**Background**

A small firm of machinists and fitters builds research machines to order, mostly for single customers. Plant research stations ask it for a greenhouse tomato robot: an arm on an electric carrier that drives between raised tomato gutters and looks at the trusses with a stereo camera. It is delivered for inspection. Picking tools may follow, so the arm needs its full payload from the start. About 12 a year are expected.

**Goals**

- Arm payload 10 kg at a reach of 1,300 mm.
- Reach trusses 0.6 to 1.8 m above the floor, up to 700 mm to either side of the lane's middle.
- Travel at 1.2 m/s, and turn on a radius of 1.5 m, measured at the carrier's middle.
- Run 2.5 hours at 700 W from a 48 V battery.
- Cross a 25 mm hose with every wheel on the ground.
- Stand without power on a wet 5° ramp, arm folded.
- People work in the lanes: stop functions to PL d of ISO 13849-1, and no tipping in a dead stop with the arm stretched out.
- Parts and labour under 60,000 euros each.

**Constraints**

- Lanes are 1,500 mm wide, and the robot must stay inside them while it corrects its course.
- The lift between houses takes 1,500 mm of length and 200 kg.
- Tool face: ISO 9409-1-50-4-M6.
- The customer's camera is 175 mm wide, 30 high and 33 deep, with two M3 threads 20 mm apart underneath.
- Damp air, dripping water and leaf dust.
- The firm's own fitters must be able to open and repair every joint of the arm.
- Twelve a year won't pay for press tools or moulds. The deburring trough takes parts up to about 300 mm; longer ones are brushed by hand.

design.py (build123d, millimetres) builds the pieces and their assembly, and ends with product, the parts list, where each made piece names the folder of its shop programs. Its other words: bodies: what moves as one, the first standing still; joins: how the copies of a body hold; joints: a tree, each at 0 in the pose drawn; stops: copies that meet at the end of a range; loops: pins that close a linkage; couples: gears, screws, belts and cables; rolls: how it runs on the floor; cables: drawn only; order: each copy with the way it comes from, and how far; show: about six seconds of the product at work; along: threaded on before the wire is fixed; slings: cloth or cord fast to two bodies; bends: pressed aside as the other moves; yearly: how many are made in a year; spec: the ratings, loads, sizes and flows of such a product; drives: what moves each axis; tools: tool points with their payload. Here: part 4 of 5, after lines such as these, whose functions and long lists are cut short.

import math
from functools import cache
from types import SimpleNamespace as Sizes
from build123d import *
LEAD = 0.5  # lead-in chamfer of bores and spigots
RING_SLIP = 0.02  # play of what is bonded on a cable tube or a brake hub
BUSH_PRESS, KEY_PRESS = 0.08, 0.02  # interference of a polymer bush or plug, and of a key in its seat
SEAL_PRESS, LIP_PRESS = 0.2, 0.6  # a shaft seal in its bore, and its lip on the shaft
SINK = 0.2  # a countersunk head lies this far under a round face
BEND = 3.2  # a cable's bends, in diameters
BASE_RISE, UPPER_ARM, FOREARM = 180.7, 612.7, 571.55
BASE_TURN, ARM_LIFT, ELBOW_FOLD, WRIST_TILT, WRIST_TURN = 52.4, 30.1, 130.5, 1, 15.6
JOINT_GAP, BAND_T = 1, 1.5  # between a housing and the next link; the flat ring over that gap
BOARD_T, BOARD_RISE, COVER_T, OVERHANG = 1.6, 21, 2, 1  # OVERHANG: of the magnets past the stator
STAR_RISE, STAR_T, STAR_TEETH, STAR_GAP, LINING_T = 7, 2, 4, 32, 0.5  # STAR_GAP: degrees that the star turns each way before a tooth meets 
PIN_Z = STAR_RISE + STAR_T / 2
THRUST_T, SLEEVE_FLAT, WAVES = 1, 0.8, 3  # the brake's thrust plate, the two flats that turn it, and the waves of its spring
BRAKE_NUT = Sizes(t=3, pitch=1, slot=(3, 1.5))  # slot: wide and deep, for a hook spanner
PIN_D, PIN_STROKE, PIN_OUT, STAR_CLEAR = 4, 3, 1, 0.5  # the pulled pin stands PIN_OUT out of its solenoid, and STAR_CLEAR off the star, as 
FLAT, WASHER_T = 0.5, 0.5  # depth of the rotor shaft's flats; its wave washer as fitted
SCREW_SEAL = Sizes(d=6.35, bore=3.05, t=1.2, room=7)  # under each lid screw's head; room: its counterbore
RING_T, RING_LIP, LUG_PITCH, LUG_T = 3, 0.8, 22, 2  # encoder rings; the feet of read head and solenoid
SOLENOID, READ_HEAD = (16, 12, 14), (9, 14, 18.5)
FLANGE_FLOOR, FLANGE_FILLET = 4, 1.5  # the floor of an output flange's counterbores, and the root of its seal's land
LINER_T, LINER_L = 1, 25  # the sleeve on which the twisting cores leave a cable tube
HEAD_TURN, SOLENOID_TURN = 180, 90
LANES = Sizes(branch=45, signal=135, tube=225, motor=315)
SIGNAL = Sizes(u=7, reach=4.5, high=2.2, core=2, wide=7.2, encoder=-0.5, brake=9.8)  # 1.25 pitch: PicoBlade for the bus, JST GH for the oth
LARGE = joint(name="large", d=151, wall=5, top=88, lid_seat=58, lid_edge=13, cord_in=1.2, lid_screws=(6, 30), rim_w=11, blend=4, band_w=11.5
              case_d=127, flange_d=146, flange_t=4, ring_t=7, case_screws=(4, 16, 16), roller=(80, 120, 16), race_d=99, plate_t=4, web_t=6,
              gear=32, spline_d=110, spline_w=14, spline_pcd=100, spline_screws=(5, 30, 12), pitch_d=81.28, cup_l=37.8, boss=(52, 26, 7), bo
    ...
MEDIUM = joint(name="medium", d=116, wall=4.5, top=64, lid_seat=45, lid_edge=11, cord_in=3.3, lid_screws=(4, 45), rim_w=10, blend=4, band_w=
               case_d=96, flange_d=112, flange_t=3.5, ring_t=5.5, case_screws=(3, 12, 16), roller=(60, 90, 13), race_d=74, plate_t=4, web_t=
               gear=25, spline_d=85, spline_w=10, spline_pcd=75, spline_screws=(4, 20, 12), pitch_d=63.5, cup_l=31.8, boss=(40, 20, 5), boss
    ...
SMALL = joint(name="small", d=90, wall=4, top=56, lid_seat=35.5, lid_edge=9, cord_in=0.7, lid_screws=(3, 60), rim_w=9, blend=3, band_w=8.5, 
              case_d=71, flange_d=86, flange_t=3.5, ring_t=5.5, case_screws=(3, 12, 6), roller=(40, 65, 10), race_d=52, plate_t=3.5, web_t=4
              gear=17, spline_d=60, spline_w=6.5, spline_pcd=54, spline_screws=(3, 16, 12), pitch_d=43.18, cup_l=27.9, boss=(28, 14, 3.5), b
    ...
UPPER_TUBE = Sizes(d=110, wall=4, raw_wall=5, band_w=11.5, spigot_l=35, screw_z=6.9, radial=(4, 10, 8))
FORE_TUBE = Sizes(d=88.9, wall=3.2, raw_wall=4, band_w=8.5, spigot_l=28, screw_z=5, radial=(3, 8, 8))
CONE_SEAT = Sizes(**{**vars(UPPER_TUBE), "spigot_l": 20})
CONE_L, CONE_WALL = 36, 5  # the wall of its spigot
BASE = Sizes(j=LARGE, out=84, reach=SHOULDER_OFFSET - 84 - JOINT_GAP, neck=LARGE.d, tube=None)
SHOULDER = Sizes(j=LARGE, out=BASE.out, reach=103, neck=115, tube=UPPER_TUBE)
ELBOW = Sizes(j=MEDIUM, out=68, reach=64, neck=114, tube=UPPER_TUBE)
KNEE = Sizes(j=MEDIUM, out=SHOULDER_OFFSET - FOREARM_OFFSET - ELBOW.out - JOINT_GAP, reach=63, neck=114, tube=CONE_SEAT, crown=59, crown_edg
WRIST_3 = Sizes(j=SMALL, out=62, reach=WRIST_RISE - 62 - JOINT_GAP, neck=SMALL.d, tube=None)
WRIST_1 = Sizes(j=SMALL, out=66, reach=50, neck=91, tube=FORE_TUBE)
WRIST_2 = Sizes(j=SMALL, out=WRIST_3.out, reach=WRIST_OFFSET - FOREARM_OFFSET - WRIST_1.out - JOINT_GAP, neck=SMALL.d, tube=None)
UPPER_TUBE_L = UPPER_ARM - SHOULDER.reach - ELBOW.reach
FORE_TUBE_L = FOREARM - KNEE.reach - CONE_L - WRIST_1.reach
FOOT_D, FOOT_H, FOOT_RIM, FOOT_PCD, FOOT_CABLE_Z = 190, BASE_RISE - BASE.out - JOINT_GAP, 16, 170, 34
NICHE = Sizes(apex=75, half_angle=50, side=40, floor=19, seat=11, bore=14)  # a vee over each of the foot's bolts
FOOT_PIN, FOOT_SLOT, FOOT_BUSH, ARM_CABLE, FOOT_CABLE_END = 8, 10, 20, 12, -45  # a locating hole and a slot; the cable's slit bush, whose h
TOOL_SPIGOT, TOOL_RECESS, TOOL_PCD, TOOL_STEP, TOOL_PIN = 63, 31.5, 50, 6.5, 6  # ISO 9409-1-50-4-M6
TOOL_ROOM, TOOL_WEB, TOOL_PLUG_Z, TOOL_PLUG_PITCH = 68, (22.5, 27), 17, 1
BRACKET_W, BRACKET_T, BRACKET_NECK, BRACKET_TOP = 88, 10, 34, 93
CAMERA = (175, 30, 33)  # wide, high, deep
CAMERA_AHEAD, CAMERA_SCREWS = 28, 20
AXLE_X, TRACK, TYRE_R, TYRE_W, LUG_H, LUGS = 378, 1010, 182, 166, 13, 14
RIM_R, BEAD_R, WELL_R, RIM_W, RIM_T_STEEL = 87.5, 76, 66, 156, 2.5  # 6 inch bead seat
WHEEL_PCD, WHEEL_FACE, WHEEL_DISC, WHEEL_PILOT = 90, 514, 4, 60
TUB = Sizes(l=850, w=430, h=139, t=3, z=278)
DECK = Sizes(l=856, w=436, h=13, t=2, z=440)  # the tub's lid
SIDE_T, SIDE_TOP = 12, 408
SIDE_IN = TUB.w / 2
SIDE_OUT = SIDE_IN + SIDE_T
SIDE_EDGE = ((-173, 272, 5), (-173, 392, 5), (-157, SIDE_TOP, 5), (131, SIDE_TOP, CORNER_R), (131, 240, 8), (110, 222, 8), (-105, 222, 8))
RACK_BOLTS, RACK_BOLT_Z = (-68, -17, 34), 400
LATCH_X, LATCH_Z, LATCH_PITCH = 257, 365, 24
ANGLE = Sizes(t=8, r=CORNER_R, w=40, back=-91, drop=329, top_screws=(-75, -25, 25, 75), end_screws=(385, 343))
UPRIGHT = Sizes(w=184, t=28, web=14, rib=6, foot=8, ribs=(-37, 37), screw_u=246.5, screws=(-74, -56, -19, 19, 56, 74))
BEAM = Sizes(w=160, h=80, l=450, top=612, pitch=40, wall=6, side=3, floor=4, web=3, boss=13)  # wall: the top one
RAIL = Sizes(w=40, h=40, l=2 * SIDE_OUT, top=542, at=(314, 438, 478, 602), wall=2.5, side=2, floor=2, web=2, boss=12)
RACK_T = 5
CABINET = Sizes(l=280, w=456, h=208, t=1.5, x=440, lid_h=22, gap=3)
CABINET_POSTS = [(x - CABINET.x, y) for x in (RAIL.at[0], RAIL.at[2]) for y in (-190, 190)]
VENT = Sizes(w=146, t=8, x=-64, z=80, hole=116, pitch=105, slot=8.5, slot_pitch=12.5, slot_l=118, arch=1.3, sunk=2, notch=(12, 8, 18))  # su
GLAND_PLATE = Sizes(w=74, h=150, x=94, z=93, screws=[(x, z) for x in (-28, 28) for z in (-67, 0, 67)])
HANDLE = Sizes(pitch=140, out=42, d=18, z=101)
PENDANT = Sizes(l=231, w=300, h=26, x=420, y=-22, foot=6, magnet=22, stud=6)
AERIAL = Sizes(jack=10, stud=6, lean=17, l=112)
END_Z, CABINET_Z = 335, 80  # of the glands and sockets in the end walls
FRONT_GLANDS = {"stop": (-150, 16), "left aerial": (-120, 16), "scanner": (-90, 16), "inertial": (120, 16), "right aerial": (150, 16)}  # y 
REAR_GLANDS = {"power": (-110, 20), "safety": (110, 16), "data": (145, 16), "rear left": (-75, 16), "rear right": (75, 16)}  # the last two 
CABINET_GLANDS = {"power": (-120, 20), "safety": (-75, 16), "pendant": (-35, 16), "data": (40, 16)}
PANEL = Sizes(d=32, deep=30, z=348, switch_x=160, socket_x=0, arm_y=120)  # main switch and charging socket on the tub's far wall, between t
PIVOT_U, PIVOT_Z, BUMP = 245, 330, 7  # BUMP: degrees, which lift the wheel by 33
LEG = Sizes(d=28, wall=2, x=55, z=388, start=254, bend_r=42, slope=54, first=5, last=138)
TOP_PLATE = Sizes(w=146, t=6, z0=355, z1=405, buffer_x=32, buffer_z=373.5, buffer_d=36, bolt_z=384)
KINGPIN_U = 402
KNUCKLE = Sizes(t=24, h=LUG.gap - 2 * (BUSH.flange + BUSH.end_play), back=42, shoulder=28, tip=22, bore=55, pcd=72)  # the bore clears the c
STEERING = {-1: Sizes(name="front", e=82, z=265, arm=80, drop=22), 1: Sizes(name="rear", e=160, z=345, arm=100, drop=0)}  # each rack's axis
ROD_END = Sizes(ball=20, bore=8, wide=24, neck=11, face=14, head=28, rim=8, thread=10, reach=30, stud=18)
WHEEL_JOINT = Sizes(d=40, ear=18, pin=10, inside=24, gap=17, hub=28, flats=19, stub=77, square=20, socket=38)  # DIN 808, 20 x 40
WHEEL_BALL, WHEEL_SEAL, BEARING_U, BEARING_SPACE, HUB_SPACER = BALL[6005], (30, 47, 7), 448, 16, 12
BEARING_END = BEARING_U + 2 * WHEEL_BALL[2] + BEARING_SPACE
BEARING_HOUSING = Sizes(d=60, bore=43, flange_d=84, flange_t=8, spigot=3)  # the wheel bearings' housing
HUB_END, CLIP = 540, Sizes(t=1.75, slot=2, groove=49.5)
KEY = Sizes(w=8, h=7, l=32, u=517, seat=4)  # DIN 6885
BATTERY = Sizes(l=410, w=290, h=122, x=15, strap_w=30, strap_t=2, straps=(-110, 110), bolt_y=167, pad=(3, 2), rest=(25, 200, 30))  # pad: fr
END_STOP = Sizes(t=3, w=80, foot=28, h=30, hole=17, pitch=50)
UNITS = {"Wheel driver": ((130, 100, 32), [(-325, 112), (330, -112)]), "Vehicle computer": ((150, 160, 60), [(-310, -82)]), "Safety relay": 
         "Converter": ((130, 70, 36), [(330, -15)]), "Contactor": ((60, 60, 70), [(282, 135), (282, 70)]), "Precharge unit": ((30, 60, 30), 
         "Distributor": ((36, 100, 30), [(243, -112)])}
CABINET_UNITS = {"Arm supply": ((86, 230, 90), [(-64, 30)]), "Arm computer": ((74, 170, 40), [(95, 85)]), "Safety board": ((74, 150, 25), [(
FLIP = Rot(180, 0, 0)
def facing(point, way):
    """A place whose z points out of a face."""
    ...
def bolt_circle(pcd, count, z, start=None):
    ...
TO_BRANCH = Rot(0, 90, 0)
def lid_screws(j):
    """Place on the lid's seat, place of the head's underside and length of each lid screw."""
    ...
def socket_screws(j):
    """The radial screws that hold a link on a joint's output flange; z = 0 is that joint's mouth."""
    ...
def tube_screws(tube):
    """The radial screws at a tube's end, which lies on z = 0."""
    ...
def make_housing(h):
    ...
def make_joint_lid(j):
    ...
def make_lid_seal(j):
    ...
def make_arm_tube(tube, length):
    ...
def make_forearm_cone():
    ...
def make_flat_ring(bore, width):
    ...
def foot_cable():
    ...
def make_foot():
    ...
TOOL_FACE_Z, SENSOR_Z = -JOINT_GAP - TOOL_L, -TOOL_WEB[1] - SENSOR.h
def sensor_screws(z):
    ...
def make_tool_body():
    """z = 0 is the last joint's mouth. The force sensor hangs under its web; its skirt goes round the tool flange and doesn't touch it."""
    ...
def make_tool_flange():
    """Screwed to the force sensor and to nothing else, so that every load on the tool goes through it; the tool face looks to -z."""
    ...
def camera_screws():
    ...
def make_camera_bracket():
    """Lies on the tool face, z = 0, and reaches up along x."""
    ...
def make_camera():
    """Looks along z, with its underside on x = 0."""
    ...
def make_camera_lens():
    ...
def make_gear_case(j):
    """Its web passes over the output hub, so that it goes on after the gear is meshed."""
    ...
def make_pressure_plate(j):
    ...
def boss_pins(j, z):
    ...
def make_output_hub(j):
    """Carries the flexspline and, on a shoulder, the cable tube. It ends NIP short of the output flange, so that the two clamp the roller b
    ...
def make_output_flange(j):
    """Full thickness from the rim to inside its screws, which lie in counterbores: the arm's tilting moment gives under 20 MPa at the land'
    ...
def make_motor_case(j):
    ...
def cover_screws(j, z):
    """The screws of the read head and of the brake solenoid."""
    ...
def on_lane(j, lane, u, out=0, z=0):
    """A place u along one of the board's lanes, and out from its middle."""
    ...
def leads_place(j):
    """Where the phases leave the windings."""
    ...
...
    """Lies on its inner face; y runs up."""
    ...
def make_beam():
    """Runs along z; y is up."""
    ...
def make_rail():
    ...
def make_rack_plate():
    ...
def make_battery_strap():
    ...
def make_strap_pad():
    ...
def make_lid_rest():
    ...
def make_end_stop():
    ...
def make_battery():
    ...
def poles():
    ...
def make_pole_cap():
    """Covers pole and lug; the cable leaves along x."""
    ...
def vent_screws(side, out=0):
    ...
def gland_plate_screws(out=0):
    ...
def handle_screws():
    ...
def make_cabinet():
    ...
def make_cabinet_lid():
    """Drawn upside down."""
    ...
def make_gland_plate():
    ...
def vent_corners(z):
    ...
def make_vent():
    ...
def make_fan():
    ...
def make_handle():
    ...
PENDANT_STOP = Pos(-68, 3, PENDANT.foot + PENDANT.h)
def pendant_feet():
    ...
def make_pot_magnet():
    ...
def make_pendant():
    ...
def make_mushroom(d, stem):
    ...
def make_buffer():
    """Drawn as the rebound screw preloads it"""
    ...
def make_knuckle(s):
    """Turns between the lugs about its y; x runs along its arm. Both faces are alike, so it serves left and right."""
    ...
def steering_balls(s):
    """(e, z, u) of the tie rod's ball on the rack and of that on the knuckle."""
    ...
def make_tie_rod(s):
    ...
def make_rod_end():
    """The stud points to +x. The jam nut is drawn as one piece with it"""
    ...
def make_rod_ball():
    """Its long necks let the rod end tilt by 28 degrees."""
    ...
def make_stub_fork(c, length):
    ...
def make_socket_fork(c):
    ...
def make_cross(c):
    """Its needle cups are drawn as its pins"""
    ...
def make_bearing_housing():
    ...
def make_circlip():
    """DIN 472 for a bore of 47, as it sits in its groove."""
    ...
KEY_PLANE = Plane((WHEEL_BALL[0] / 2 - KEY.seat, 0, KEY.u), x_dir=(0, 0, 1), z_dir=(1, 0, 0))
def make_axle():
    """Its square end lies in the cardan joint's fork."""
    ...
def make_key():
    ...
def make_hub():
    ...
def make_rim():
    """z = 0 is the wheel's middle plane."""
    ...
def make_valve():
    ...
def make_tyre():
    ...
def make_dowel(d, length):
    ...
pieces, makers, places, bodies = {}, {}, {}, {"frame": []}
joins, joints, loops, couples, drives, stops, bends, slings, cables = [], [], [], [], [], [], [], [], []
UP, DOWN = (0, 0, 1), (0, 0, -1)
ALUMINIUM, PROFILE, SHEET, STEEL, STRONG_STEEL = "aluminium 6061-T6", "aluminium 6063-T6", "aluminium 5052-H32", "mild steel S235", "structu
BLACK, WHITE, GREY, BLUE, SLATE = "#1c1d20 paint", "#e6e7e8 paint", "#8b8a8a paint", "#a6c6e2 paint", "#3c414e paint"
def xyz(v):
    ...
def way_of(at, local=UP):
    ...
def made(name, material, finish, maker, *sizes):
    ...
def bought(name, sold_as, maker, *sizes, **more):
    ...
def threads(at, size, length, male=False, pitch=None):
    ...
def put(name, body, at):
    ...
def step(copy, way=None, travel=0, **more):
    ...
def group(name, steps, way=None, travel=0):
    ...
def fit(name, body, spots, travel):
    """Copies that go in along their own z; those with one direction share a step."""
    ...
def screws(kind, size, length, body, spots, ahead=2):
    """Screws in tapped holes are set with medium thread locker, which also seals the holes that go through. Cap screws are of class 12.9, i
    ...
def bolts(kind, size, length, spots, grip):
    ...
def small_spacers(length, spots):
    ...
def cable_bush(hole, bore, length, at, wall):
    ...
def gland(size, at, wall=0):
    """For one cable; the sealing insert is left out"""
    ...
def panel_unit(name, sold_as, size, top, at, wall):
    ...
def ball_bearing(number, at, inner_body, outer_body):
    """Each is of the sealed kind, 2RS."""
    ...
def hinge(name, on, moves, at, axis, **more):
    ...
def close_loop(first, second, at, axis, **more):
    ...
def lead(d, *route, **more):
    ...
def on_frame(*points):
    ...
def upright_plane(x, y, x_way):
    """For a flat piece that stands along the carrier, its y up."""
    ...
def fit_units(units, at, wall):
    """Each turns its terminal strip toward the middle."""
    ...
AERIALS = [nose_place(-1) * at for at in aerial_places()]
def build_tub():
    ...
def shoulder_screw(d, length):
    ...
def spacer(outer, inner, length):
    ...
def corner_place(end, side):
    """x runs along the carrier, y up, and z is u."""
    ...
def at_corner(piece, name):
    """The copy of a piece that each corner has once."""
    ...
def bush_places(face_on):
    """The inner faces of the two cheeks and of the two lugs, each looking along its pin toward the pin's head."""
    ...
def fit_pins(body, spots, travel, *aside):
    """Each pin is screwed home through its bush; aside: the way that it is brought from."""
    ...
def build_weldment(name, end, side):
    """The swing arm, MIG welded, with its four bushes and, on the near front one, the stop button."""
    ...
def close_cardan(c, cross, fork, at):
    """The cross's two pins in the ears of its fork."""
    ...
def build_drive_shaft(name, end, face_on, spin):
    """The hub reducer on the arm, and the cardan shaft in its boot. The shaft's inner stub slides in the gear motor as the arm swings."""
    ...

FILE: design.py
def build_knuckle(name, end, side, spin):
    """Knuckle, bearing housing, axle, hub and cardan joint slide between the lugs as one; then the kingpins."""
    arm, knuckle, wheel, cross, gear = (f"{name} {part}" for part in ("swing arm", "knuckle", "wheel", "wheel cross", "reducer output"))
    s, c, face_on, out, inward = STEERING[end], WHEEL_JOINT, corner_place(end, side), (0, side, 0), (0, -side, 0)
    axle, centre, steel = face_on * Pos(0, TYRE_R, 0), spin * Pos(0, 0, KINGPIN_U), {"material": "alloy steel", "finish": "bright steel"}
    plate = put(made(f"{s.name.capitalize()} knuckle", "aluminium 7075-T6", "aluminium", make_knuckle, s), knuckle, upright_plane(end * AXLE_X, side * KINGPIN_U, end) * Pos(0, TYRE_R, 0))
    housing = put(made("Wheel bearing housing", ALUMINIUM, BLACK, make_bearing_housing), knuckle, axle)
    inner, outer = (ball_bearing(6005, axle * Pos(0, 0, u), wheel, knuckle) for u in (BEARING_U, BEARING_END - WHEEL_BALL[2]))
    shaft = put(made("Axle", "steel C45", "blackened steel", make_axle), wheel, spin)
    key = put(bought(f"Key {KEY.w}x{KEY.h}", f"parallel key DIN 6885 A {KEY.w} x {KEY.h} x {KEY.l}", make_key, material="steel C45", finish="bright steel", grams=13), wheel, spin * Location(KEY_PLANE))
    clip = put(bought("Circlip", "internal circlip for bore 47, DIN 472", make_circlip, material="spring steel", finish="blackened steel", grams=6, flexible=True), knuckle, axle * Pos(0, 0, BEARING_END))
    seal = bought("Wheel seal", "rotary shaft seal {} x {} x {} with dust lip, NBR".format(*WHEEL_SEAL), make_ring, WHEEL_SEAL[1] + SEAL_PRESS, WHEEL_SEAL[0] - LIP_PRESS, WHEEL_SEAL[2], material="rubber NBR", finish="black rubber", grams=14)
    seal = put(seal, knuckle, axle * Pos(0, 0, BEARING_END + CLIP.slot))
    sold_as = "cardan joint DIN 808, outside 40, sealed needle bearings, square bore 20 and hexagon stub of 19, 140 N m"
    cardan = [put(bought("Driving fork", sold_as, make_stub_fork, c, c.stub, grams=265, **steel), gear, centre), put(bought("Wheel cross", sold_as, make_cross, c, grams=60, **steel), cross, centre),
              put(bought("Axle fork", sold_as, make_socket_fork, c, grams=180, **steel), wheel, centre * FLIP * Rot(0, 0, 90))]
    land = bought("Seal sleeve", f"ground stainless sleeve 25 x {WHEEL_SEAL[0]} x {HUB_SPACER}, for a shaft seal", make_ring, WHEEL_SEAL[0], 25.02, HUB_SPACER, 0.8, material="stainless steel", finish="stainless steel", grams=20)
    land = put(land, wheel, axle * Pos(0, 0, BEARING_END))
    joins.extend([[ring, housing, "press"] for ring in (inner[1], outer[1], seal)] + [[key, shaft, "press"]])
    joins.extend([piece, shaft, "glue"] for piece in (land, cardan[-1]))  # retaining compound, which also keeps water from creeping under them
    steps = [step(housing), step(inner, out, 60), step(put(spacer(31, 25.1, BEARING_SPACE), wheel, axle * Pos(0, 0, BEARING_U + WHEEL_BALL[2])), out, 50), step(outer, out, 30), step(clip, out, 15), step(seal, out, 10)]
    steps += [step(plate, inward, 10)] + screws("ISO4762", 6, 20, knuckle, [axle * at for at in bolt_circle(KNUCKLE.pcd, 4, KINGPIN_U + KNUCKLE.t / 2 + BEARING_HOUSING.flange_t)])
    steps += [step(shaft, inward, 160), step(land, out, 60), step(key, way_of(spin, (1, 0, 0)), 30)] + fit(made("Hub", "aluminium 7075-T6", "#7c1820 paint", make_hub), wheel, [spin], 60)
    steps += fit(spacer(32, 8.4, 3), wheel, [spin * Pos(0, 0, HUB_END)], 10) + screws("ISO7380", 8, 20, wheel, [spin * Pos(0, 0, HUB_END + 3)]) + [step(cardan, inward, 60)]
    hinge(f"{name} kingpin", arm, knuckle, centre, UP)
    hinge(wheel, knuckle, wheel, spin * Pos(0, 0, TRACK / 2), (0, -1, 0))
    hinge(cross, wheel, cross, centre, way_of(centre, (0, 1, 0)))
    close_cardan(c, cross, gear, centre)
    return group(knuckle, steps, out, 100) + fit_pins(knuckle, bush_places(face_on)[1], 28)


def build_tie_rod(name, end, side):
    """Gives the steps that hang it on the rack, and the one that screws it to the knuckle. The toe is set by half turns of the rod ends."""
    s, p, rod, ahead = STEERING[end], ROD_END, f"{name} tie rod", Vector(end, 0, 0)
    balls = [on_side(end, side, *ball).position for ball in steering_balls(s)]
    run, sold_as = (balls[1] - balls[0]).normalized(), "wide-angle rod end M10, male, right-hand, bore 8, 28 degrees each way, 14 kN, with its jam nut"
    eye = bought("Rod end", sold_as, make_rod_end, material="steel", finish="blackened steel", grams=45, threads=threads([facing((p.reach, 0, 0), (-1, 0, 0))], p.thread, p.stud, True))
    ball = bought("Rod end ball", sold_as, make_rod_ball, material="bearing steel", finish="bright steel", grams=28)
    steps, pins = [step(put(made(f"{s.name.capitalize()} tie rod", "stainless steel 303", "stainless steel", make_tie_rod, s), rod, facing((balls[0] + balls[1]) / 2, run)))], []
    for at, body, way in zip(balls, (f"{s.name} steering", f"{name} knuckle"), (-1, 1)):
        steps += [step([put(eye, rod, Location(Plane(at, x_dir=run * -way, z_dir=ahead - run * ahead.dot(run)))), put(ball, body, facing(at, ahead))], run * way, 25)]
        pins += screws("ISO4762", p.bore, 40, body, [facing(at + ahead * (way * p.wide / 2), ahead * way)])
    joints.append({"name": rod, "type": "ball", "on": f"{s.name} steering", "moves": rod, "at": xyz(balls[0]), "axis": xyz(run)})
    close_loop(rod, f"{name} knuckle", balls[1], ahead, type="ball")
    return group(rod, steps, (0, side, 0), 40) + pins[:1], pins[1:]


def build_corner(name, end, side):
    """A swing arm on rubber springs, with its drive shaft, hub reducer, knuckle, tie rod and wheel."""
    arm, wheel, out, face_on = f"{name} swing arm", f"{name} wheel", (0, side, 0), corner_place(end, side)
    axle, top = face_on * Pos(0, TYRE_R, 0), at_corner("Spring plate", name)
    spin = axle * Rot(0, 0, 0 if end < 0 else 27)
    buffer = bought("Rubber spring", "rubber buffer 36 x 25, 70 Shore A, stud M8", make_buffer, material="rubber NR", finish="black rubber", grams=40, threads=threads([Pos()], 8, 10, True))
    springs = fit(buffer, "frame", [face_on * Pos(x, TOP_PLATE.buffer_z, SIDE_OUT) for x in (-TOP_PLATE.buffer_x, TOP_PLATE.buffer_x)], 15)
    rebound = fit(spacer(24, 8.4, 3), "frame", [face_on * Pos(0, TOP_PLATE.bolt_z, LEG.start)], 10)
    rebound += [step(put(shoulder_screw(8, LEG.start + 3 - SIDE_OUT), "frame", face_on * Pos(0, TOP_PLATE.bolt_z, LEG.start + 3)), path=[[0, side * 43, 0], [0, 0, 80]])]
    hinge(f"{name} swing", "frame", arm, face_on * Pos(0, PIVOT_Z, PIVOT_U), way_of(face_on, (-1, 0, 0)), range=[0, BUMP], after={f"{STEERING[end].name} steering": 0}, holds_by=[springs[0]["put"][0], top])
    leg = build_weldment(name, end, side) + build_drive_shaft(name, end, face_on, spin) + build_knuckle(name, end, side, spin)
    on_rack, on_knuckle = build_tie_rod(name, end, side)
    stops.extend([{"joint": f"{name} swing", "at": 0, "between": [top, rebound[0]["put"][0]]},
                  {"joint": f"{name} swing", "at": BUMP, "between": [f"Arm cheek-{len(places['Arm cheek'])}", at_corner("Side plate", name)]}])
    bends.extend([spring, top] for spring in springs[0]["put"])

    # the wheel; front and rear treads point toward each other's ends
    middle, sold_as = spin * Pos(0, 0, TRACK / 2), "wheel with lugged tyre 15 x 6.00-6, four holes on 90"
    rim = put(bought("Rim", sold_as, make_rim, material="steel", finish="#c4c6cc paint", grams=2000), wheel, middle)
    tyre = put(bought("Tyre", sold_as, make_tyre, material="rubber NR", finish="#3a3634 rubber", grams=3300), wheel, axle * Pos(0, 0, TRACK / 2) * Rot(0, 180 * (end == side), 0) * Rot(0, 0, 1.5))
    valve = put(bought("Valve", sold_as, make_valve, material="rubber EPDM", finish="black rubber", grams=8), wheel, middle * Rot(0, 0, 232 if end < 0 else 140) * Pos(WELL_R - RIM_T_STEEL - 0.4, 0, 30) * Rot(0, -90, 0))
    wheel_steps = [step([rim, tyre, valve], out, 130)] + screws("ISO4017", 10, 16, wheel, [spin * at for at in bolt_circle(WHEEL_PCD, 4, WHEEL_FACE + WHEEL_DISC, 0)])
    wheels.append([wheel, tyre])
    return springs + on_rack + group(arm, leg, out, 200) + fit_pins("frame", bush_places(face_on)[0], 38, [0, side * 160, 0]) + rebound + on_knuckle + wheel_steps

def unit_top(name, y=0, index=0):
    """On a unit's terminal strip."""
    (l, w, h), spots = {**UNITS, **CABINET_UNITS}[name]
    floor, (x, middle) = Vector(0, 0, TUB_FLOOR) if name in UNITS else Vector(CABINET.x, 0, RAIL.top + CABINET.t), spots[index]
    return floor + Vector(x - math.copysign(l / 2 - 9, x), middle + y, h + 6)


def onto(name, y, high, index=0):
    """Down from that height on a terminal."""
    at = unit_top(name, y, index)
    return [Vector(at.X, at.Y, high), at]


def through(end, name, inside, outside):
    """Outward through a gland in the tub's end wall, from and to these distances."""
    return [on_end(end, (REAR_GLANDS if end > 0 else FRONT_GLANDS)[name][0], END_Z, out) for out in (-inside, outside)]


def backward(route):
    return route[::-1]


def build_inside():
    battery = bought("Battery", "LiFePO4 battery 48 V 50 Ah with protection board and thermistor", make_battery, material="ABS", finish="#25324a plastic", grams=24000)
    steps = fit(made("Battery stop", SHEET, "aluminium", make_end_stop), "frame", end_stop_places(TUB_FLOOR), 150)
    steps += bolts("ISO7380", 6, 16, end_stop_bolts(TUB_FLOOR + END_STOP.t), TUB.t + END_STOP.t) + fit(battery, "frame", [Pos(BATTERY.x, 0, TUB_FLOOR)], 150)
    for x in BATTERY.straps:
        at = Pos(BATTERY.x + x, 0, TUB_FLOOR)
        strap = put(made("Battery strap", SHEET, "aluminium", make_battery_strap), "frame", at)
        pad = put(bought("Strap pad", "self-adhesive EPDM sponge strip 25 x 3, by the metre", make_strap_pad, material="foam", finish="black rubber", grams=3), "frame", at * Pos(0, 0, BATTERY.h + BATTERY.pad[1]))
        joins.append([pad, strap, "glue"])
        rest = put(bought("Lid rest", "solid EPDM bar 25 x 30, by the metre", make_lid_rest, material="rubber EPDM", finish="black rubber", grams=175), "frame", at * Pos(0, 0, BATTERY.h + BATTERY.pad[1] + BATTERY.strap_t))
        joins.append([rest, strap, "glue"])
        steps += group(strap, [step(strap), step(pad, DOWN, 130), step(rest, UP, 10)], UP, 150)
    caps = fit(bought("Pole cap", "insulating cap for a battery pole and its lug", make_pole_cap, material="rubber EPDM", finish="black rubber", grams=7), "frame", [Pos(BATTERY.x, 0, TUB_FLOOR) * at for at in poles()], 20)
    joins.extend([cap, "Battery-1", "press"] for cap in caps[0]["put"])
    steps += caps + bolts("ISO7380", 6, 16, strap_bolts(TUB_FLOOR + BATTERY.strap_t), TUB.t + BATTERY.strap_t)
    rim = TUB.z + TUB.h
    steps += fit(bought("Tub gasket", "EPDM sponge edge seal, bulb 30 high, by the metre", make_gasket, TUB.l, TUB.w, DECK.z - DECK.t - rim, 9, TUB.t, material="foam", finish="black rubber", grams=220), "frame", [Pos(0, 0, rim)], 30)
    joins.append(["Tub gasket-1", "Tub-1", "glue"])
    return steps


def close_tub():
    """The lid slides in from the front, under the pedestal's beam, and drops on its seal; it comes off the same way, without a tool, once the aerials are unscrewed from their jacks."""
    latches = [Location(Plane((end * LATCH_X, side * SIDE_OUT, LATCH_Z), x_dir=(-side, 0, 0), z_dir=(0, side, 0))) for end, side in CORNERS.values()]
    catch = bought("Catch plate", "hooked catch plate 22 wide, stainless", make_catch_plate, material="stainless steel", finish="stainless steel", grams=10)
    deck = [step(put(made("Tub lid", SHEET, WHITE, make_deck), "frame", Pos(0, 0, DECK.z) * FLIP))] + [step(put(catch, "frame", at), way_of(at), 40) for at in latches]
    deck += bolts("ISO7380", 4, 10, catch_screws(DECK.z + CATCH_T), DECK.t + CATCH_T)
    steps = [{"group": "tub lid", "steps": deck}, step("@tub lid", path=[[0, 0, DECK.h + 2], [-DECK.l - 60, 0, 0]])]
    for at in latches:
        latch = put(bought("Toggle latch", "toggle latch 85 x 22, adjustable cranked wire bail, stainless", make_latch, material="stainless steel", finish="stainless steel", grams=60), "frame", at)
        steps += [step(latch, path=[[0, 0, 6], xyz(way_of(at) * 30)])] + screws("ISO7380", 4, 10, "frame", [at * Pos(0, y, 2) for y in (-LATCH_PITCH / 2, LATCH_PITCH / 2)])
    aerial = bought("Aerial", "WLAN rod aerial 2.4 GHz with screw-on base", make_aerial, material="ABS", finish="black plastic", grams=15, threads=threads([Pos(0, 0, 3) * FLIP], AERIAL.stud, 7, pitch=0.75))
    return steps + fit(aerial, "frame", AERIALS, 15)


def build_angles():
    steps = []
    for side, name in ((-1, "Left pedestal angle"), (1, "Right pedestal angle")):
        at = Pos(-AXLE_X, side * (SIDE_IN + SIDE_T / 2), 0) * Rot(0, 0, 180)
        steps += [step(put(made(name, SHEET, "aluminium", make_pedestal_angle, -side), "frame", at), UP, 100)]
        steps += screws("ISO10642", 5, 16, "frame", [at * Pos(x, 0, SIDE_TOP + ANGLE.t - SINK) for x in ANGLE.top_screws])
        steps += screws("ISO4762", 6, 20, "frame", [at * facing((SIDE_EDGE[3][0] + ANGLE.t, 0, z), (1, 0, 0)) for z in ANGLE.end_screws])
    return steps


def build_pedestal():
    steps = []
    for side in (-1, 1):
        at = Pos(0, 0, SIDE_TOP + ANGLE.t) * upright_plane(-AXLE_X, side * BEAM.l / 2, -side)
        steps += [step(put(made("Pedestal upright", ALUMINIUM, BLACK, make_upright), "frame", at), UP, 30)]
        steps += screws("ISO4762", 6, 16, "frame", [Pos(x - AXLE_X, side * UPRIGHT.screw_u, SIDE_TOP + ANGLE.t + UPRIGHT.foot) for x in UPRIGHT.screws])
    steps += [step(put(made("Pedestal beam", PROFILE, "aluminium", make_beam), "frame", Pos(-AXLE_X, 0, BEAM.top - BEAM.h / 2) * Rot(90, 0, 0)), UP, 90)]
    return steps + screws("ISO4762", 8, 30, "frame", [facing((x - AXLE_X, side * (BEAM.l / 2 + UPRIGHT.web), BEAM.top - BEAM.h / 2 + z), (0, side, 0)) for side in (-1, 1) for x, z in BEAM_CORES])


def build_rack():
    steps = []
    for side in (-1, 1):
        steps += [step(put(made("Rack plate", ALUMINIUM, "#26292e paint", make_rack_plate), "frame", upright_plane(0, side * SIDE_OUT + RACK_T * (side > 0), 1)), UP, 30)]
        steps += screws("ISO7380", 5, 16, "frame", [on_side(1, side, x, RACK_BOLT_Z, SIDE_OUT + RACK_T) for x in RACK_BOLTS])
    steps += [step(put(made("Rack rail", PROFILE, "aluminium", make_rail), "frame", Pos(x, 0, RAIL.top - RAIL.w / 2) * Rot(90, 0, 0)), UP, 50) for x in RAIL.at]
    steps += screws("ISO7380", 8, 20, "frame", [facing((x, side * (SIDE_OUT + RACK_T), RAIL.top - RAIL.w / 2), (0, side, 0)) for side in (-1, 1) for x in RAIL.at])
    at, t = Pos(CABINET.x, 0, RAIL.top), CABINET.t
    box = [step(put(made("Cabinet", "steel DC01", GREY, make_cabinet), "frame", at))]
    vent = bought("Vent grille", "filter grille 146 x 146 for a 120 fan, with brass inserts", make_vent, material="ABS", finish="#232325 plastic", grams=110, threads=threads([p * FLIP for p in vent_corners(0)], 4, 6))
    for side in (-1, 1):
        box += fit(vent, "frame", [at * upright_plane(VENT.x, side * CABINET.w / 2, -side) * Pos(0, VENT.z, 0)], 20)
    box += fit(bought("Fan", "axial fan 120 mm, 24 V 3 W, coated board", make_fan, material="PBT", finish="black plastic", grams=150), "frame", [at * upright_plane(VENT.x, t - CABINET.w / 2, -1) * Pos(0, VENT.z, 0)], 30)
    box += small_spacers(3, [at * p * FLIP for p in vent_screws(-1, -t - 25)]) + screws("ISO4762", 4, 35, "frame", [at * p * FLIP for p in vent_screws(-1, -t - 25 - 3)]) + screws("ISO7380", 4, 6, "frame", [at * p * FLIP for p in vent_screws(1, -t)])
    box += fit(made("Gland plate", "steel DC01", GREY, make_gland_plate), "frame", [at * upright_plane(GLAND_PLATE.x, -CABINET.w / 2, 1) * Pos(0, GLAND_PLATE.z, 0)], 10) + bolts("ISO7380", 4, 10, [at * p for p in gland_plate_screws(t)], 2 * t)
    handle = bought("Handle", "bow handle, 140 between holes, brass inserts M6", make_handle, material="PA6", finish="#38393c plastic", grams=60, threads=threads([Pos(x, 0, 0) * FLIP for x in (-HANDLE.pitch / 2, HANDLE.pitch / 2)], 6, 12))
    box += fit(handle, "frame", [at * Location(Plane((-CABINET.l / 2, 0, HANDLE.z), x_dir=(0, 1, 0), z_dir=(-1, 0, 0)))], 10) + screws("ISO7380", 6, 10, "frame", [at * p for p in handle_screws()])
    box += [s for y, size in CABINET_GLANDS.values() for s in gland(size, at * on_back(y), t)] + fit_units(CABINET_UNITS, at, t)
    box += panel_unit("Arm socket", "sealed panel socket 2 x 60 A and three signal contacts, barrel M32, with the plug of its cable", PANEL, "plug", at * on_back(PANEL.arm_y), t)
    top = CABINET.h + CABINET.gap + CABINET.lid_h
    post = bought("Cabinet post", "hexagon standoff M6 x 230, male and female", make_standoff, 6, 10, top - 2 * t, 11, material="aluminium", finish="aluminium", grams=52, threads=threads([Pos()], 6, 11, True) + threads([Pos(0, 0, top - 2 * t)], 6, 15))
    steps += group("cabinet", box, UP, 30) + fit(post, "frame", [at * Pos(x, y, t) for x, y in CABINET_POSTS], 230)
    steps += fit(bought("Cabinet gasket", "EPDM sponge edge seal, bulb 4.5 high, by the metre", make_gasket, CABINET.l, CABINET.w, CABINET.gap, 6, t, material="foam", finish="black rubber", grams=35), "frame", [at * Pos(0, 0, CABINET.h)], 30)
    joins.append(["Cabinet gasket-1", "Cabinet-1", "glue"])
    steps += [step(put(made("Cabinet lid", "steel DC01", GREY, make_cabinet_lid), "frame", at * Pos(0, 0, top) * FLIP), UP, 30)] + screws("ISO7380", 6, 10, "frame", [at * Pos(x, y, top) for x, y in CABINET_POSTS])
    at, sold_as = Pos(PENDANT.x, PENDANT.y, RAIL.top + top), "teach pendant with 12 inch screen, reset key and two-channel stop button"
    pendant = [put(bought("Pendant", sold_as, make_pendant, material="PC-ABS", finish="#aab0b8 plastic", grams=1600, threads=threads(pendant_feet(), 4, PENDANT.stud + 2)), "frame", at),
               put(bought("Pendant stop button", sold_as, make_mushroom, 30, 6, material="PA6", finish="#d8452f plastic", grams=12), "frame", at * PENDANT_STOP)]
    magnet = bought("Pendant magnet", "rubber-coated pot magnet 22 x 6, stud M4, 20 N on painted sheet", make_pot_magnet, material="steel", finish="black rubber", grams=11, threads=threads([Pos()], 4, PENDANT.stud, True))
    feet = fit(magnet, "frame", [at * p for p in pendant_feet()], 10)
    joins.extend([foot, "Cabinet lid-1", "magnet"] for foot in feet[0]["put"])  # they keep it on the steel lid over rough ground; it is tipped off by hand
    return steps + group("pendant", [step(pendant), *feet], UP, 20)


def build_joint(name, h, housing, at, case, output, turn, **more):
    """One joint in its housing at at. case, output: the bodies of housing and flange; turn: the flange's angle. Gives the steps of the module and those of its lid."""
    j, mouth, rotor, pin, size = h.j, at * Pos(0, 0, -h.out), f"{name} rotor", f"{name} brake pin", h.j.name.capitalize()
    flange_at, up, g = mouth * Rot(0, 0, turn), way_of(at), h.j.grams

    def high(z):
        return mouth * Pos(0, 0, z)

    def own(kind, material, finish, maker, body, place=mouth):
        return put(made(f"{size} {kind}", material, finish, maker, j), body, place)

    def part(kind, sold_as, maker, sizes, body, place, material, finish, grams, **extra):
        return put(bought(f"{size} {kind}", sold_as, maker, *sizes, material=material, finish=finish, grams=grams, **extra), body, place)

    motor = f"frameless servo motor kit, stator {j.stator_d} x {j.stack}, rotor bore {j.rotor_bore}, 48 V, {j.motor_nm} N m"
    gear = "strain wave reducer, high-torque cup set {} with large flatted bore and two pin holes, 100 to 1, {} N m average, {} peak".format(j.gear, *j.gear_nm)
    roller = "crossed roller ring bearing, preloaded, bore {}, outside {}, {} wide, {} kN".format(*j.roller, j.roller_kn)

    # motor: stator bonded in its case, rotor bonded on the shaft, two bearings, cover; the wave generator is pressed on against its shoulder, and a circlip takes the gear's pull
    motor_case = own("motor case", ALUMINIUM, "aluminium", make_motor_case, case)
    stator = part("stator", motor, make_stator, [j], case, mouth, "laminated silicon steel", "steel", g["stack"])
    coils = part("windings", motor, make_windings, [j], case, mouth, "copper, potted", "copper", g["coils"])
    magnets = part("rotor", motor, make_rotor, [j], rotor, mouth, "steel ring with neodymium magnets", "nickel", g["rotor"])
    shaft = own("rotor shaft", "steel C45", "bright steel", make_rotor_shaft, rotor)
    front, rear = (ball_bearing(j.rotor_bearing, high(z), rotor, case) for z in (j.front_z, j.rear_z))
    cover = own("motor cover", ALUMINIUM, "aluminium", make_motor_cover, case)
    wave = part("wave generator", gear, make_wave_generator, [j], rotor, mouth, "bearing steel", "bright steel", g["wave"])
    sold_as = f"shaft circlip DIN 471 {j.seat_d} x {j.clip.t}, groove {j.clip.groove} x {j.clip.slot}"
    clip = part("shaft circlip", sold_as, make_shaft_clip, [j.clip], rotor, high(j.clip_z), "spring steel", "blackened steel", round(j.seat_d * j.clip.t / 16, 1), flexible=True)
    post = bought("Board post", f"hexagon standoff M3 x {BOARD_RISE}, male and female", make_standoff, 3, 5.5, BOARD_RISE, 8, material="brass", finish="brass", grams=3.5, threads=threads([Pos()], 3, 8, True) + threads([Pos(0, 0, BOARD_RISE)], 3, 7.5))
    washer = bought(f"Wave washer {j.ball[1]}", f"bearing preload wave washer {j.ball[1]}, 1.5 free", make_ring, j.ball[1] - 0.4, j.ball[1] - 4, WASHER_T, 0.1, material="spring steel", finish="blackened steel", grams=0.5, flexible=True)
    drive = [step(motor_case), step([stator, coils], up, 55), step(put(washer, case, high(j.front_z - WASHER_T)), up, 70)]  # the washer is drawn flat
    drive += group(f"{name} shaft", [step(shaft), step(magnets, up, 70), step(front, -up, 30), step(rear, up, 30)], up, 90)
    drive += [step(cover, up, 25)] + fit(post, case, [mouth * p for p in bolt_circle(j.post_pcd, 4, j.cover_top)], 15) + [step(wave, -up, 25), step(clip, -up, 8)]

    # gear: cup and circular spline are meshed in the open, and the wave generator is turned in last, with its motor; then gear case and crossed roller bearing
    hub = own("output hub", "aluminium 7075-T6", "aluminium", make_output_hub, output, flange_at)
    dowel = put(bought("Dowel {}x{}".format(*j.dowel), "ISO2338 {}x{}".format(*j.dowel), make_dowel, *j.dowel), output, flange_at * Pos(j.hub_pcd / 2, 0, j.hub_z - j.dowel[1] / 2))
    cup = part("flexspline", gear, make_flexspline, [j], output, flange_at, "alloy steel", "bright steel", g["cup"])
    spline = part("circular spline", gear, make_circular_spline, [j], case, mouth, "ductile iron", "grey steel", g["spline"])
    tube = own("cable tube", "stainless steel 304", "stainless steel", make_cable_tube, output)
    rings = [part("roller bearing inner ring", roller, make_ring, [j.race_d - 0.4, j.roller[0], j.roller[2]], output, high(j.roller_z), "bearing steel", "bright steel", g["inner"]),
             part("roller bearing outer ring", roller, make_ring, [j.roller[1], j.race_d + 0.4, j.roller[2]], case, high(j.roller_z), "bearing steel", "bright steel", g["outer"])]
    cup_pin = bought("Hardened pin {}x{}".format(*j.boss_pins), "hardened dowel pin {} m6 x {}, steel, ISO 8734".format(*j.boss_pins), make_dowel, *j.boss_pins,
                     material="hardened steel", finish="bright steel", grams=round(j.boss_pins[0] ** 2 * j.boss_pins[1] / 162, 1))
    pins = fit(cup_pin, output, [flange_at * p for p in boss_pins(j, j.cup_z + j.boss[2] - 0.2 - j.boss_pins[1])], 20)
    steps = [step(hub), step(dowel, -up, 10), *pins, step([cup, spline], up, 10)]
    steps += screws("ISO4762", *j.boss_screws[:2], output, [flange_at * p for p in bolt_circle(j.boss_pcd, j.boss_screws[2], j.cup_z + j.boss[2])]) + [step(tube, up, 70)]  # on degreased faces, to boss_nm
    steps += group(f"{name} motor", drive, up, 110) + [step(own("gear case", ALUMINIUM, "aluminium", make_gear_case, case), -up, 60)]
    steps += screws("ISO4762", *j.spline_screws[:2], case, [mouth * p * FLIP for p in bolt_circle(j.spline_pcd, j.spline_screws[2], j.spline_z - j.web_t, 0)]) + [step(rings, -up, 25)]

    # into the housing, with pressure plate, seal and flange
    outer_plate = own("pressure plate", ALUMINIUM, "aluminium", make_pressure_plate, case)
    seal = part("output seal", f"rotary shaft seal {j.land_d} x {j.seal_d} x 4, NBR", make_ring, [j.seal_d + SEAL_PRESS, j.land_d - LIP_PRESS, 4], case, high(1), "rubber NBR", "black rubber", round(j.race_d / 9))
    steps = [step(put(made(housing, "aluminium A356", GREY, make_housing, h), case, at))] + group(f"{name} cartridge", steps, -up, 160) + group(f"{name} seal", [step(outer_plate), step(seal, -up, 8)], -up, 15)
    steps += screws("ISO4762", *j.case_screws[:2], case, [mouth * p * FLIP for p in bolt_circle(j.case_pcd, j.case_screws[2], LEAD + j.case_screws[0] + 0.2)])
    steps += [step(own("output flange", "aluminium 7075-T6", "aluminium", make_output_flange, output, flange_at), -up, 15)]
    sold_as = f"slit PTFE sleeve {j.tube_bore} x {LINER_T}, {LINER_L} long"  # it is drawn out to let a plug pass
    liner = part("cable liner", sold_as, make_ring, [j.tube_bore + BUSH_PRESS, j.tube_bore - 2 * LINER_T, LINER_L], output, high(-FLANGE_FLOOR), "PTFE", "white plastic", round(j.tube_bore / 6, 1))
    steps += [step(liner, -up, 30)]
    steps += screws("ISO4762", *j.hub_screws[:2], output, [flange_at * p * FLIP for p in bolt_circle(j.hub_pcd, j.hub_screws[2], -FLANGE_FLOOR)])  # crosswise, to hub_nm

    # read head and solenoid, whose feet reach under the star. Both encoders are absolute, and are zeroed on the test stand: at power-up the motor takes the load and turns the star off the pin before that is pulled
    head_at, coil_at = (mouth * Rot(0, 0, angle) * Pos(j.lug_r, 0, j.cover_top) for angle in (HEAD_TURN, SOLENOID_TURN))
    head = put(bought("Read head", "magnetic read head for two absolute rings, 3.3 V, two SSI channels", make_read_head, material="PBT", finish="black plastic", grams=5), case, head_at)
    sold_as = f"pull solenoid 12 V 2.5 W with return spring and hardened pin, stroke {PIN_STROKE}"
    solenoid = put(bought("Brake solenoid", sold_as, make_solenoid_frame, material="steel", finish="zinc steel", grams=12), case, coil_at)
    plunger = put(bought("Brake pin", sold_as, make_brake_pin, material="steel", finish="bright steel", grams=2), pin, coil_at * Pos(0, 0, PIN_Z))
    steps += [step(head, up, 50), step([solenoid, plunger], up, 50)] + screws("ISO4762", 3, 6, case, [mouth * p for p in cover_screws(j, j.cover_top + LUG_T)])

    # slip brake: the pin stops the star, and the rotor slips on between the linings until it stands
    brake_hub = own("brake hub", "steel C45", "bright steel", make_brake_hub, rotor)
    sold_as = f"friction washer {j.sleeve_d} x {j.lining_d} x {LINING_T}, dry"
    linings = [part("brake lining", sold_as, make_ring, [j.lining_d, j.sleeve_d + 0.2, LINING_T, 0.1], rotor, high(z), "phenolic laminate", "#5a4632 plastic", 0.5) for z in (j.star_z + STAR_T, j.star_z - LINING_T)]
    star = put(made(f"Brake star {j.star_d}", "wear steel 450 HB", "bright steel", make_brake_star, j), f"{name} brake star", high(j.star_z))
    thrust = own("thrust plate", "stainless steel 304", "stainless steel", make_thrust_plate, rotor, high(j.thrust_z))
    sold_as = f"wave spring {j.spring.d} x {j.sleeve_d + 1} x {j.spring.t}, {WAVES} waves, {j.spring.free} free, {j.spring.newtons} N at {j.spring.fitted}"
    spring = part("brake spring", sold_as, make_wave_spring, [j], rotor, high(j.spring_z), "spring steel", "blackened steel", round((j.spring.d ** 2 - j.sleeve_d ** 2) * j.spring.t / 170, 1), flexible=True)
    sold_as = f"slotted ring nut M{j.sleeve_d} x {BRAKE_NUT.pitch}, {j.nut_d} x {BRAKE_NUT.t}"
    nut = part("brake nut", sold_as, make_brake_nut, [j], rotor, high(j.spring_z - BRAKE_NUT.t), "steel", "blackened steel", round((j.nut_d ** 2 - j.sleeve_d ** 2) * BRAKE_NUT.t / 170),
               threads=threads([Pos(0, 0, BRAKE_NUT.t)], j.sleeve_d, BRAKE_NUT.t, pitch=BRAKE_NUT.pitch))
    guide = ball_bearing(j.tube_bearing, high(j.ring_z), output, rotor)
    encoder, grams = f"magnetic encoder ring {j.star_d}", round(j.star_d ** 2 / 85)
    motor_ring = part("motor encoder ring", f"{encoder}, bore {j.neck_d}, absolute 17 bit", make_ring, [j.star_d, j.neck_d + RING_SLIP, RING_T], rotor, high(j.ring_z), "steel", "blackened steel", grams)
    output_ring = part("output encoder ring", f"{encoder}, bore {j.tube_d} with a stop lip, absolute 19 bit", make_output_ring, [j], output, mouth * Rot(0, 0, turn) * Pos(0, 0, j.tube_top), "steel", "blackened steel", grams + 4)
    brake = [step(brake_hub), step(guide, up, 8), step(motor_ring, up, 8), step(linings[0], -up, 14), step(star, -up, 14)]
    brake += group(f"{name} thrust plate", [step(thrust), step(linings[1], up, 5)], -up, 14) + [step(spring, -up, 14), step(nut, -up, 14)]  # the nut is set to slip_nm, and held by thread locker
    steps += group(f"{name} brake", brake, up, 40) + [step(output_ring, up, 40)]

    # board and lid
    board = own("drive board", "FR4", "green", make_drive_board, case, high(j.board_z))
    grommet = part("grommet", "slit rubber grommet for a {} hole, bore {}".format(*j.grommet), make_grommet, j.grommet, case, high(j.board_z), "rubber EPDM", "black rubber", 1)
    steps += [step(board, up, 40), step(grommet, up, 10)] + screws("ISO7380", 3, 6, case, [mouth * p for p in bolt_circle(j.post_pcd, 4, j.board_z + BOARD_T)])
    lid = own("joint lid", "PA12", BLUE, make_joint_lid, case, at)
    cord = part("lid seal", f"EPDM sponge cord 2 x 2, {round(math.pi * j.d, -1):.0f} long", make_lid_seal, [j], case, at, "foam", "black rubber", 1)
    steps += group(f"{name} lid", [step(lid), step(cord, -up, 10)], up, 60)
    screw_seal = bought("Screw seal", f"bonded seal M3, {SCREW_SEAL.bore} x {SCREW_SEAL.d} x {SCREW_SEAL.t}, stainless and nitrile, captive on its screw", make_ring, SCREW_SEAL.d, SCREW_SEAL.bore, SCREW_SEAL.t, 0.1,
                        material="stainless steel", finish="stainless steel", grams=0.2)
    steps += fit(screw_seal, case, [at * screw * Pos(0, 0, -SCREW_SEAL.t) for seat, screw, length in lid_screws(j)], 15)
    for seat, screw, length in lid_screws(j):
        steps += screws("ISO4762", 3, length, case, [at * screw])

    joins.extend([a, b, "glue"] for a, b in ((stator, motor_case), (magnets, shaft), (brake_hub, shaft), (linings[0], brake_hub), (linings[1], thrust), (motor_ring, brake_hub), (tube, hub), (guide[0], tube), (output_ring, tube), (cord, lid)))
    joins.extend([a, b, "press"] for a, b in ((front[0], shaft), (rear[0], shaft), (wave, shaft), (rear[1], cover), (guide[1], brake_hub), (seal, outer_plate), (dowel, hub), (liner, hub), (liner, tube), (grommet, board), *[(p, hub) for p in pins[0]["put"]]))
    hinge(name, *((output, case) if h in (BASE, SHOULDER) else (case, output)), mouth, up, range=more.get("range", [-360, 360]))
    hinge(rotor, case, rotor, mouth, up)
    hinge(f"{name} brake slip", rotor, f"{name} brake star", high(j.star_z), up, holds_by=[linings[1], star])
    joints.append({"name": f"{name} brake", "type": "slide", "on": case, "moves": pin, "at": xyz(coil_at), "axis": xyz(way_of(coil_at, (-1, 0, 0))), "range": [0, PIN_STROKE], "holds_by": [plunger, solenoid]})  # drawn pulled; the unit's spring drops it into the star
    couples.append({"follows": rotor, "drive": name, "ratio": 100 if h in (BASE, SHOULDER) else -100, "between": [wave, cup], "unit": True})
    drives.append({"joint": name, "by": [stator, magnets], "rated": j.rated, "peak": j.peak, "speed": j.speed, "brake": True})

    # the leads of motor, read head and solenoid come up through the board's notches, and are plugged in on top
    plug, top = j.motor_plug, j.board_z + BOARD_T
    for k in (-1, 0, 1):
        run = [on_lane(j, LANES.motor, plug_end(j, plug) + u, -k * plug.pitch, top + plug.high) for u in (0, 1.7 * BEND * plug.core)]
        lead(plug.core, *[(case, mouth * p) for p in (*run, leads_place(j) * Pos(0, k * (plug.core + 0.4), j.stack_top + j.winding))])
    encoders, brake = ([mouth * on_lane(j, LANES.signal, SIGNAL.u + SIGNAL.reach + u, out, top + SIGNAL.high) for u in (0, 1.2 * BEND * SIGNAL.core)] for out in (SIGNAL.encoder, SIGNAL.brake))
    encoders += [mouth * on_lane(j, LANES.signal, j.lane + 8, SIGNAL.encoder, j.cover_top + 11), head_at * Pos(6, -READ_HEAD[1] / 2, 11)]
    for route in (encoders, brake + [coil_at * Pos(9, -3, SOLENOID[2])]):
        lead(SIGNAL.core, *[(case, p) for p in route], finish="grey rubber")
    return steps


def couple_on(j, body, socket, link):
    """Radial screws and flat ring where a link's socket takes an output flange."""
    ring = bought(f"{j.name.capitalize()} flat ring", f"flat sealing ring {j.d - 2 * BAND_T:g} x {j.band_w + 0.7:g}, NBR", make_flat_ring, j.d - 2 * BAND_T, j.band_w + 0.7, material="rubber NBR", finish="black rubber", grams=round(j.d * j.band_w / 140))
    ring = put(ring, body, socket * Pos(0, 0, -JOINT_GAP - j.band_w))
    joins.append([ring, f"{link}-1", "press"])
    return screws("ISO10642", *j.radial[:2], body, [socket * p for p in socket_screws(j)], 30) + [step(ring, in_place="opened")]


def screw_tube(tube, body, end, outer, inner):
    """outer is bonded on the spigot of inner."""
    ring = bought(f"Tube ring {tube.d:.0f}", f"flat sealing ring {tube.d:g} x {tube.band_w:g}, NBR", make_flat_ring, tube.d, tube.band_w, material="rubber NBR", finish="black rubber", grams=round(tube.d * tube.band_w / 140))
    ring = put(ring, body, end)
    joins.extend([[f"{outer}-1", f"{inner}-1", "glue"], [ring, f"{outer}-1", "press"]])
    return screws("ISO10642", *tube.radial[:2], body, [end * p for p in tube_screws(tube)]) + [step(ring, in_place="opened")]


def branch_end(h, at):
    return at * Pos(h.reach + JOINT_GAP * (not h.tube), 0, 0) * TO_BRANCH


def on_flange(h, flange):
    """The housing whose branch sits on that flange."""
    return flange * Rot(0, -90, 0) * Pos(-h.reach - JOINT_GAP, 0, 0)


FOOT_AT = Pos(-AXLE_X, 0, BEAM.top)
J1 = FOOT_AT * Pos(0, 0, BASE_RISE) * Rot(0, 0, BASE_TURN - 90)
J2 = branch_end(BASE, J1) * Rot(0, 0, 90 + ARM_LIFT) * Pos(0, 0, SHOULDER.out)
J3 = J2 * Pos(UPPER_ARM, 0, 0) * Rot(0, 0, 180)
FLANGE_3 = J3 * Pos(0, 0, -ELBOW.out) * Rot(0, 0, ELBOW_FOLD - 180)
KNEE_AT = FLANGE_3 * Pos(0, 0, -JOINT_GAP - KNEE.out) * FLIP
J4 = KNEE_AT * Pos(FOREARM, 0, 0) * Rot(0, 0, 180)
TURN_4 = ARM_LIFT + ELBOW_FOLD - 270 + WRIST_TILT
FLANGE_4 = J4 * Pos(0, 0, -WRIST_1.out) * Rot(0, 0, TURN_4)
J5 = on_flange(WRIST_2, FLANGE_4)
FLANGE_5 = J5 * Pos(0, 0, -WRIST_2.out) * Rot(0, 0, WRIST_TURN - 90)
J6 = on_flange(WRIST_3, FLANGE_5)
FLANGE_6 = J6 * Pos(0, 0, -WRIST_3.out) * Rot(0, 0, 180)
TOOL_FACE = FLANGE_6 * Pos(0, 0, TOOL_FACE_Z) * FLIP

TOOL_SOCKET = FLANGE_6 * facing((0, -SMALL.r, -TOOL_PLUG_Z), (0, -1, 0))
CAMERA_AT = TOOL_FACE * Pos(BRACKET_TOP, 0, CAMERA_AHEAD)


def build_arm():
    steps = fit(bought("Dowel 8x14", "ISO2338 8x14", make_dowel, FOOT_PIN, 14), "frame", [FOOT_AT * p for p in bolt_circle(FOOT_PCD, 2, -BEAM.wall, 90)], 15)
    joins.extend([dowel, "Pedestal beam-1", "press"] for dowel in steps[0]["put"])
    steps += fit(made("Arm foot", ALUMINIUM, "aluminium", make_foot), "frame", [FOOT_AT], 20) + screws("ISO4762", 8, 25, "frame", [FOOT_AT * p for p in bolt_circle(FOOT_PCD, 4, NICHE.seat)])
    steps += cable_bush(FOOT_BUSH, ARM_CABLE, 15, FOOT_AT * foot_cable() * Pos(0, 0, -12), "Arm foot-1")
    steps += group("base joint", build_joint("base", BASE, "Base housing", J1, "turret", "frame", 90 - BASE_TURN), UP, 30) + couple_on(LARGE, "frame", FOOT_AT * Pos(0, 0, FOOT_H + JOINT_GAP), "Arm foot")
    steps += group("shoulder joint", build_joint("shoulder", SHOULDER, "Shoulder housing", J2, "upper arm", "turret", -90 - ARM_LIFT), way_of(J2), 30) + couple_on(LARGE, "turret", branch_end(BASE, J1), "Base housing")
    end = branch_end(SHOULDER, J2)
    steps += fit(made("Upper arm tube", PROFILE, "aluminium", make_arm_tube, UPPER_TUBE, UPPER_TUBE_L), "upper arm", [end], 45) + screw_tube(UPPER_TUBE, "upper arm", end, "Upper arm tube", "Shoulder housing")
    steps += group("elbow joint", build_joint("elbow", ELBOW, "Elbow housing", J3, "upper arm", "forearm", ELBOW_FOLD - 180, range=[-160 - ELBOW_FOLD, 160 - ELBOW_FOLD]), way_of(end), 45)
    steps += screw_tube(UPPER_TUBE, "upper arm", branch_end(ELBOW, J3), "Upper arm tube", "Elbow housing")
    steps += fit(made("Forearm elbow", "aluminium A356", GREY, make_housing, KNEE), "forearm", [KNEE_AT], 30) + couple_on(MEDIUM, "forearm", FLANGE_3, "Forearm elbow")
    end, wrist_end = branch_end(KNEE, KNEE_AT), branch_end(WRIST_1, J4)
    cone = put(made("Forearm cone", ALUMINIUM, "aluminium", make_forearm_cone), "forearm", end)
    tube = put(made("Forearm tube", PROFILE, "aluminium", make_arm_tube, FORE_TUBE, FORE_TUBE_L), "forearm", wrist_end)
    joins.append([tube, cone, "glue"])
    flush = screws("ISO10642", *FORE_TUBE.radial[:2], "forearm", [end * Pos(0, 0, CONE_L) * p for p in tube_screws(FORE_TUBE)])  # they go in while the epoxy is wet
    steps += group("forearm tube", [step(cone), step(tube, way_of(end), 40), *flush], way_of(end), 30) + screw_tube(CONE_SEAT, "forearm", end, "Forearm cone", "Forearm elbow")
    steps += group("wrist 1 joint", build_joint("wrist 1", WRIST_1, "Wrist 1 housing", J4, "forearm", "wrist link 1", TURN_4), way_of(end), 40) + screw_tube(FORE_TUBE, "forearm", wrist_end, "Forearm tube", "Wrist 1 housing")
    steps += group("wrist 2 joint", build_joint("wrist 2", WRIST_2, "Wrist 2 housing", J5, "wrist link 1", "wrist link 2", WRIST_TURN - 90), -way_of(J4), 30) + couple_on(SMALL, "wrist link 1", FLANGE_4, "Wrist 2 housing")
    steps += group("wrist 3 joint", build_joint("wrist 3", WRIST_3, "Wrist 3 housing", J6, "wrist link 2", "tool", 180), -way_of(J5), 30) + couple_on(SMALL, "wrist link 2", FLANGE_5, "Wrist 3 housing")
    ahead, sensor = way_of(TOOL_FACE), "six-axis force and torque sensor 100 N, 10 N m, overload tenfold, with tool board"
    tool = [step(put(made("Tool body", ALUMINIUM, "aluminium", make_tool_body), "tool", FLANGE_6))]
    tool += fit(bought("Tool socket", "panel socket M8 x 1, 8 pins", make_tool_socket, material="brass", finish="nickel", grams=6, threads=threads([Pos()], 8, 10, True, TOOL_PLUG_PITCH)), "tool", [TOOL_SOCKET], 14)
    tool += [step(put(bought("Force sensor", sensor, make_force_sensor, material="aluminium", finish="dark grey paint", grams=110, threads=threads(sensor_threads(), 4, 7)), "tool", FLANGE_6 * Pos(0, 0, SENSOR_Z)), ahead, 30)]
    tool += screws("ISO4762", 4, 10, "tool", [FLANGE_6 * p for p in sensor_screws(-TOOL_WEB[0])])
    plate = put(made("Tool flange", ALUMINIUM, "aluminium", make_tool_flange), "tool", FLANGE_6)
    seal = bought("Tool seal", f"soft EPDM sponge ring {TOOL_SPIGOT} x 3.5 x 4", make_ring, TOOL_SPIGOT + 7, TOOL_SPIGOT, 4, 0.5, material="foam", finish="black rubber", grams=1)
    seal = put(seal, "tool", FLANGE_6 * Pos(0, 0, TOOL_FACE_Z + TOOL_STEP + 1))
    joins.append([seal, plate, "glue"])
    tool += group("tool plate", [step(plate), step(seal, -ahead, 8)], ahead, 15) + screws("ISO4762", 4, 12, "tool", [FLANGE_6 * p * FLIP for p in sensor_screws(TOOL_FACE_Z + 5)])
    steps += group("tool flange", tool, ahead, 20) + couple_on(SMALL, "tool", FLANGE_6, "Tool body")
    sold_as = "stereo camera 175 x 30 x 33, USB 3, 5 V 2 W"
    mount = threads([facing((0, y, 0), (-1, 0, 0)) for y in (-CAMERA_SCREWS / 2, CAMERA_SCREWS / 2)], 3, 8)
    camera = [put(bought("Stereo camera", sold_as, make_camera, material="aluminium", finish="#18181b paint", grams=160, threads=mount), "tool", CAMERA_AT)]
    camera += [put(bought("Camera lens", sold_as, make_camera_lens, material="glass", finish="#39404e plastic", grams=3), "tool", CAMERA_AT * Pos(CAMERA[1] / 2, y, CAMERA[2] / 2 - 4)) for y in (-60, 60)]
    head = [step(put(made("Camera bracket", "PA12", "#1e2026 plastic", make_camera_bracket), "tool", TOOL_FACE)), step(camera, way_of(TOOL_FACE, (1, 0, 0)), 10)] + screws("ISO4762", 3, 12, "tool", [TOOL_FACE * p for p in camera_screws()])
    return steps + group("camera", head, ahead, 20) + screws("ISO10642", 6, 20, "tool", [TOOL_FACE * p for p in bolt_circle(TOOL_PCD, 4, BRACKET_T)])


wheels = []
order = build_tub() + build_angles() + build_inside() + build_pedestal() + build_rack()
for corner_name, signs in CORNERS.items():
    order += build_corner(corner_name, *signs)
order += build_arm() + close_tub()


# Electrics. Rails:
#   48 V for the drives: battery (50 Ah) -> 100 A fuse -> main switch -> two contactors in series -> distributor, whose bar takes the battery's minus. The precharge unit lies across the second contactor, which closes
#         when the drives' capacitors are full. From the distributor: each twin wheel driver (2 x 20 A peak) behind 40 A, and the arm supply (30 A, 60 A for 3 s) behind 50 A
#   48 V in the arm: arm supply -> arm socket -> the six drive boards in a chain. At peak torque and full speed base and shoulder take 24 A each, the elbow 16.5 and a wrist 5.9; moves are planned within the supply's 60 A.
#         Cores of 4 mm2 up to the elbow, and of 1.5 mm2 from the 15 A fuse on its board. Chopper and brake resistor take 1700 W at 56 V
#   48 V brake line: arm supply -> the safety board's 1 A fuse and its two contacts in series -> a third core beside the bus pair, 0.5 A. It alone feeds each board's 12 V, so a falling arm can't keep its own brakes open
#   48 V for charging: socket -> 25 A fuse, at the battery's end of its lead
#   24 V: 10 A fuse -> the main switch's second pole -> converter (10 A), which is ahead of the contactors -> vehicle computer, scanner, inertial sensor, safety relay and, through the safety cable,
#         safety board, arm computer, fan and pendant. They all stay on after a stop
#   12 V and 3.3 V: two step-down converters on each drive board, from the brake line and off under 36 V -> gate drivers and brake solenoid; controller, two phase current amplifiers, bus transceiver and read head
# Each wheel motor and its encoder: one hybrid cable (3 x 1.5 mm2, 6 x 0.14) from the nearer wheel driver, through a gland in the tub's floor. CAN runs from the computer to the front driver and on to the rear one.
# Each steering rack has its own servo drive (5 A peak): one cable with 48 V, CAN and both channels of safe torque off, looped on from the nearer wheel driver's terminals through a gland in the floor.
# Each arm motor, brake solenoid and read head: leads to the drive board over them. The RS-485 pair runs from the safety board to each board, and ends on the force sensor's tool board, which serves the tool socket.
# Stop: the button on the front swing arm and the pendant's lie in series in both channels of the safety relay; the pendant's pairs run through the safety board's terminals and the safety cable, past every computer.
#   The scanner's two safe outputs end on the same relay. Its instant outputs start a ramp of 0.15 g in the wheel drivers and, through the safety board, one in the arm. After 1 s its delayed outputs open the wheel drivers'
#   safe torque off, the brake line, the arm supply's enable and both contactors, whose mirror contacts it checks before the pendant's key can reset it. Then all eight brakes fall in.
#   The safety board opens the brake line at once if a drive board misses its answer, a joint leaves its path or a supply fails; the arm's brakes then slip until the rotors stand, 21 degrees on at the worst.
# Travel: the safety board's two 'arm folded' channels run through the safety cable to the relay, and a lead of its own takes the relay's two 'fast' channels to each wheel driver. Without both, and always in reverse,
#   the drivers hold 0.3 m/s by their safety encoders: a dead stop from that has 8 J, and tipping with 10 kg at full reach takes 26. The same channels switch the scanner's field from 0.4 m to 1.3 m.
# Tilt: the inertial sensor's two safe outputs run through the vehicle computer's terminals, past the computer itself, to the relay. Beyond 2.5 degrees without 'arm folded' it stops carrier and arm as above; while the
#   pendant's key is held, the arm can be folded again.
# Every lead in the arm has a keyed plug at each end, and the one on a cable tube's socket passes that tube; plugs and ring terminals are left out
RED = "red rubber"


def link(d, start, end, high, *between, **more):
    """Up from one terminal, along at that height past each (x, y) between, and down on another."""
    lead(d, *on_frame(start, *[(p[0], p[1], high) for p in (xyz(start), *between, xyz(end))], end), **more)


def to_far_wall(d, start, x, z, high, *between, **more):
    """Up from a terminal, along, and down behind the main switch or the charging socket."""
    end = Vector(x, SIDE_IN - PANEL.deep, PANEL.z + z)
    corner = end - Vector(0, (BEND + 0.2) * d, 0)
    lead(d, *on_frame(start, *[(p[0], p[1], high) for p in (xyz(start), *between, xyz(corner))], corner, end), **more)


def into_cabinet(name, outside, inside):
    return [Pos(CABINET.x, 0, RAIL.top) * on_back(CABINET_GLANDS[name][0]) * Pos(0, 0, z) for z in (outside, -inside)]
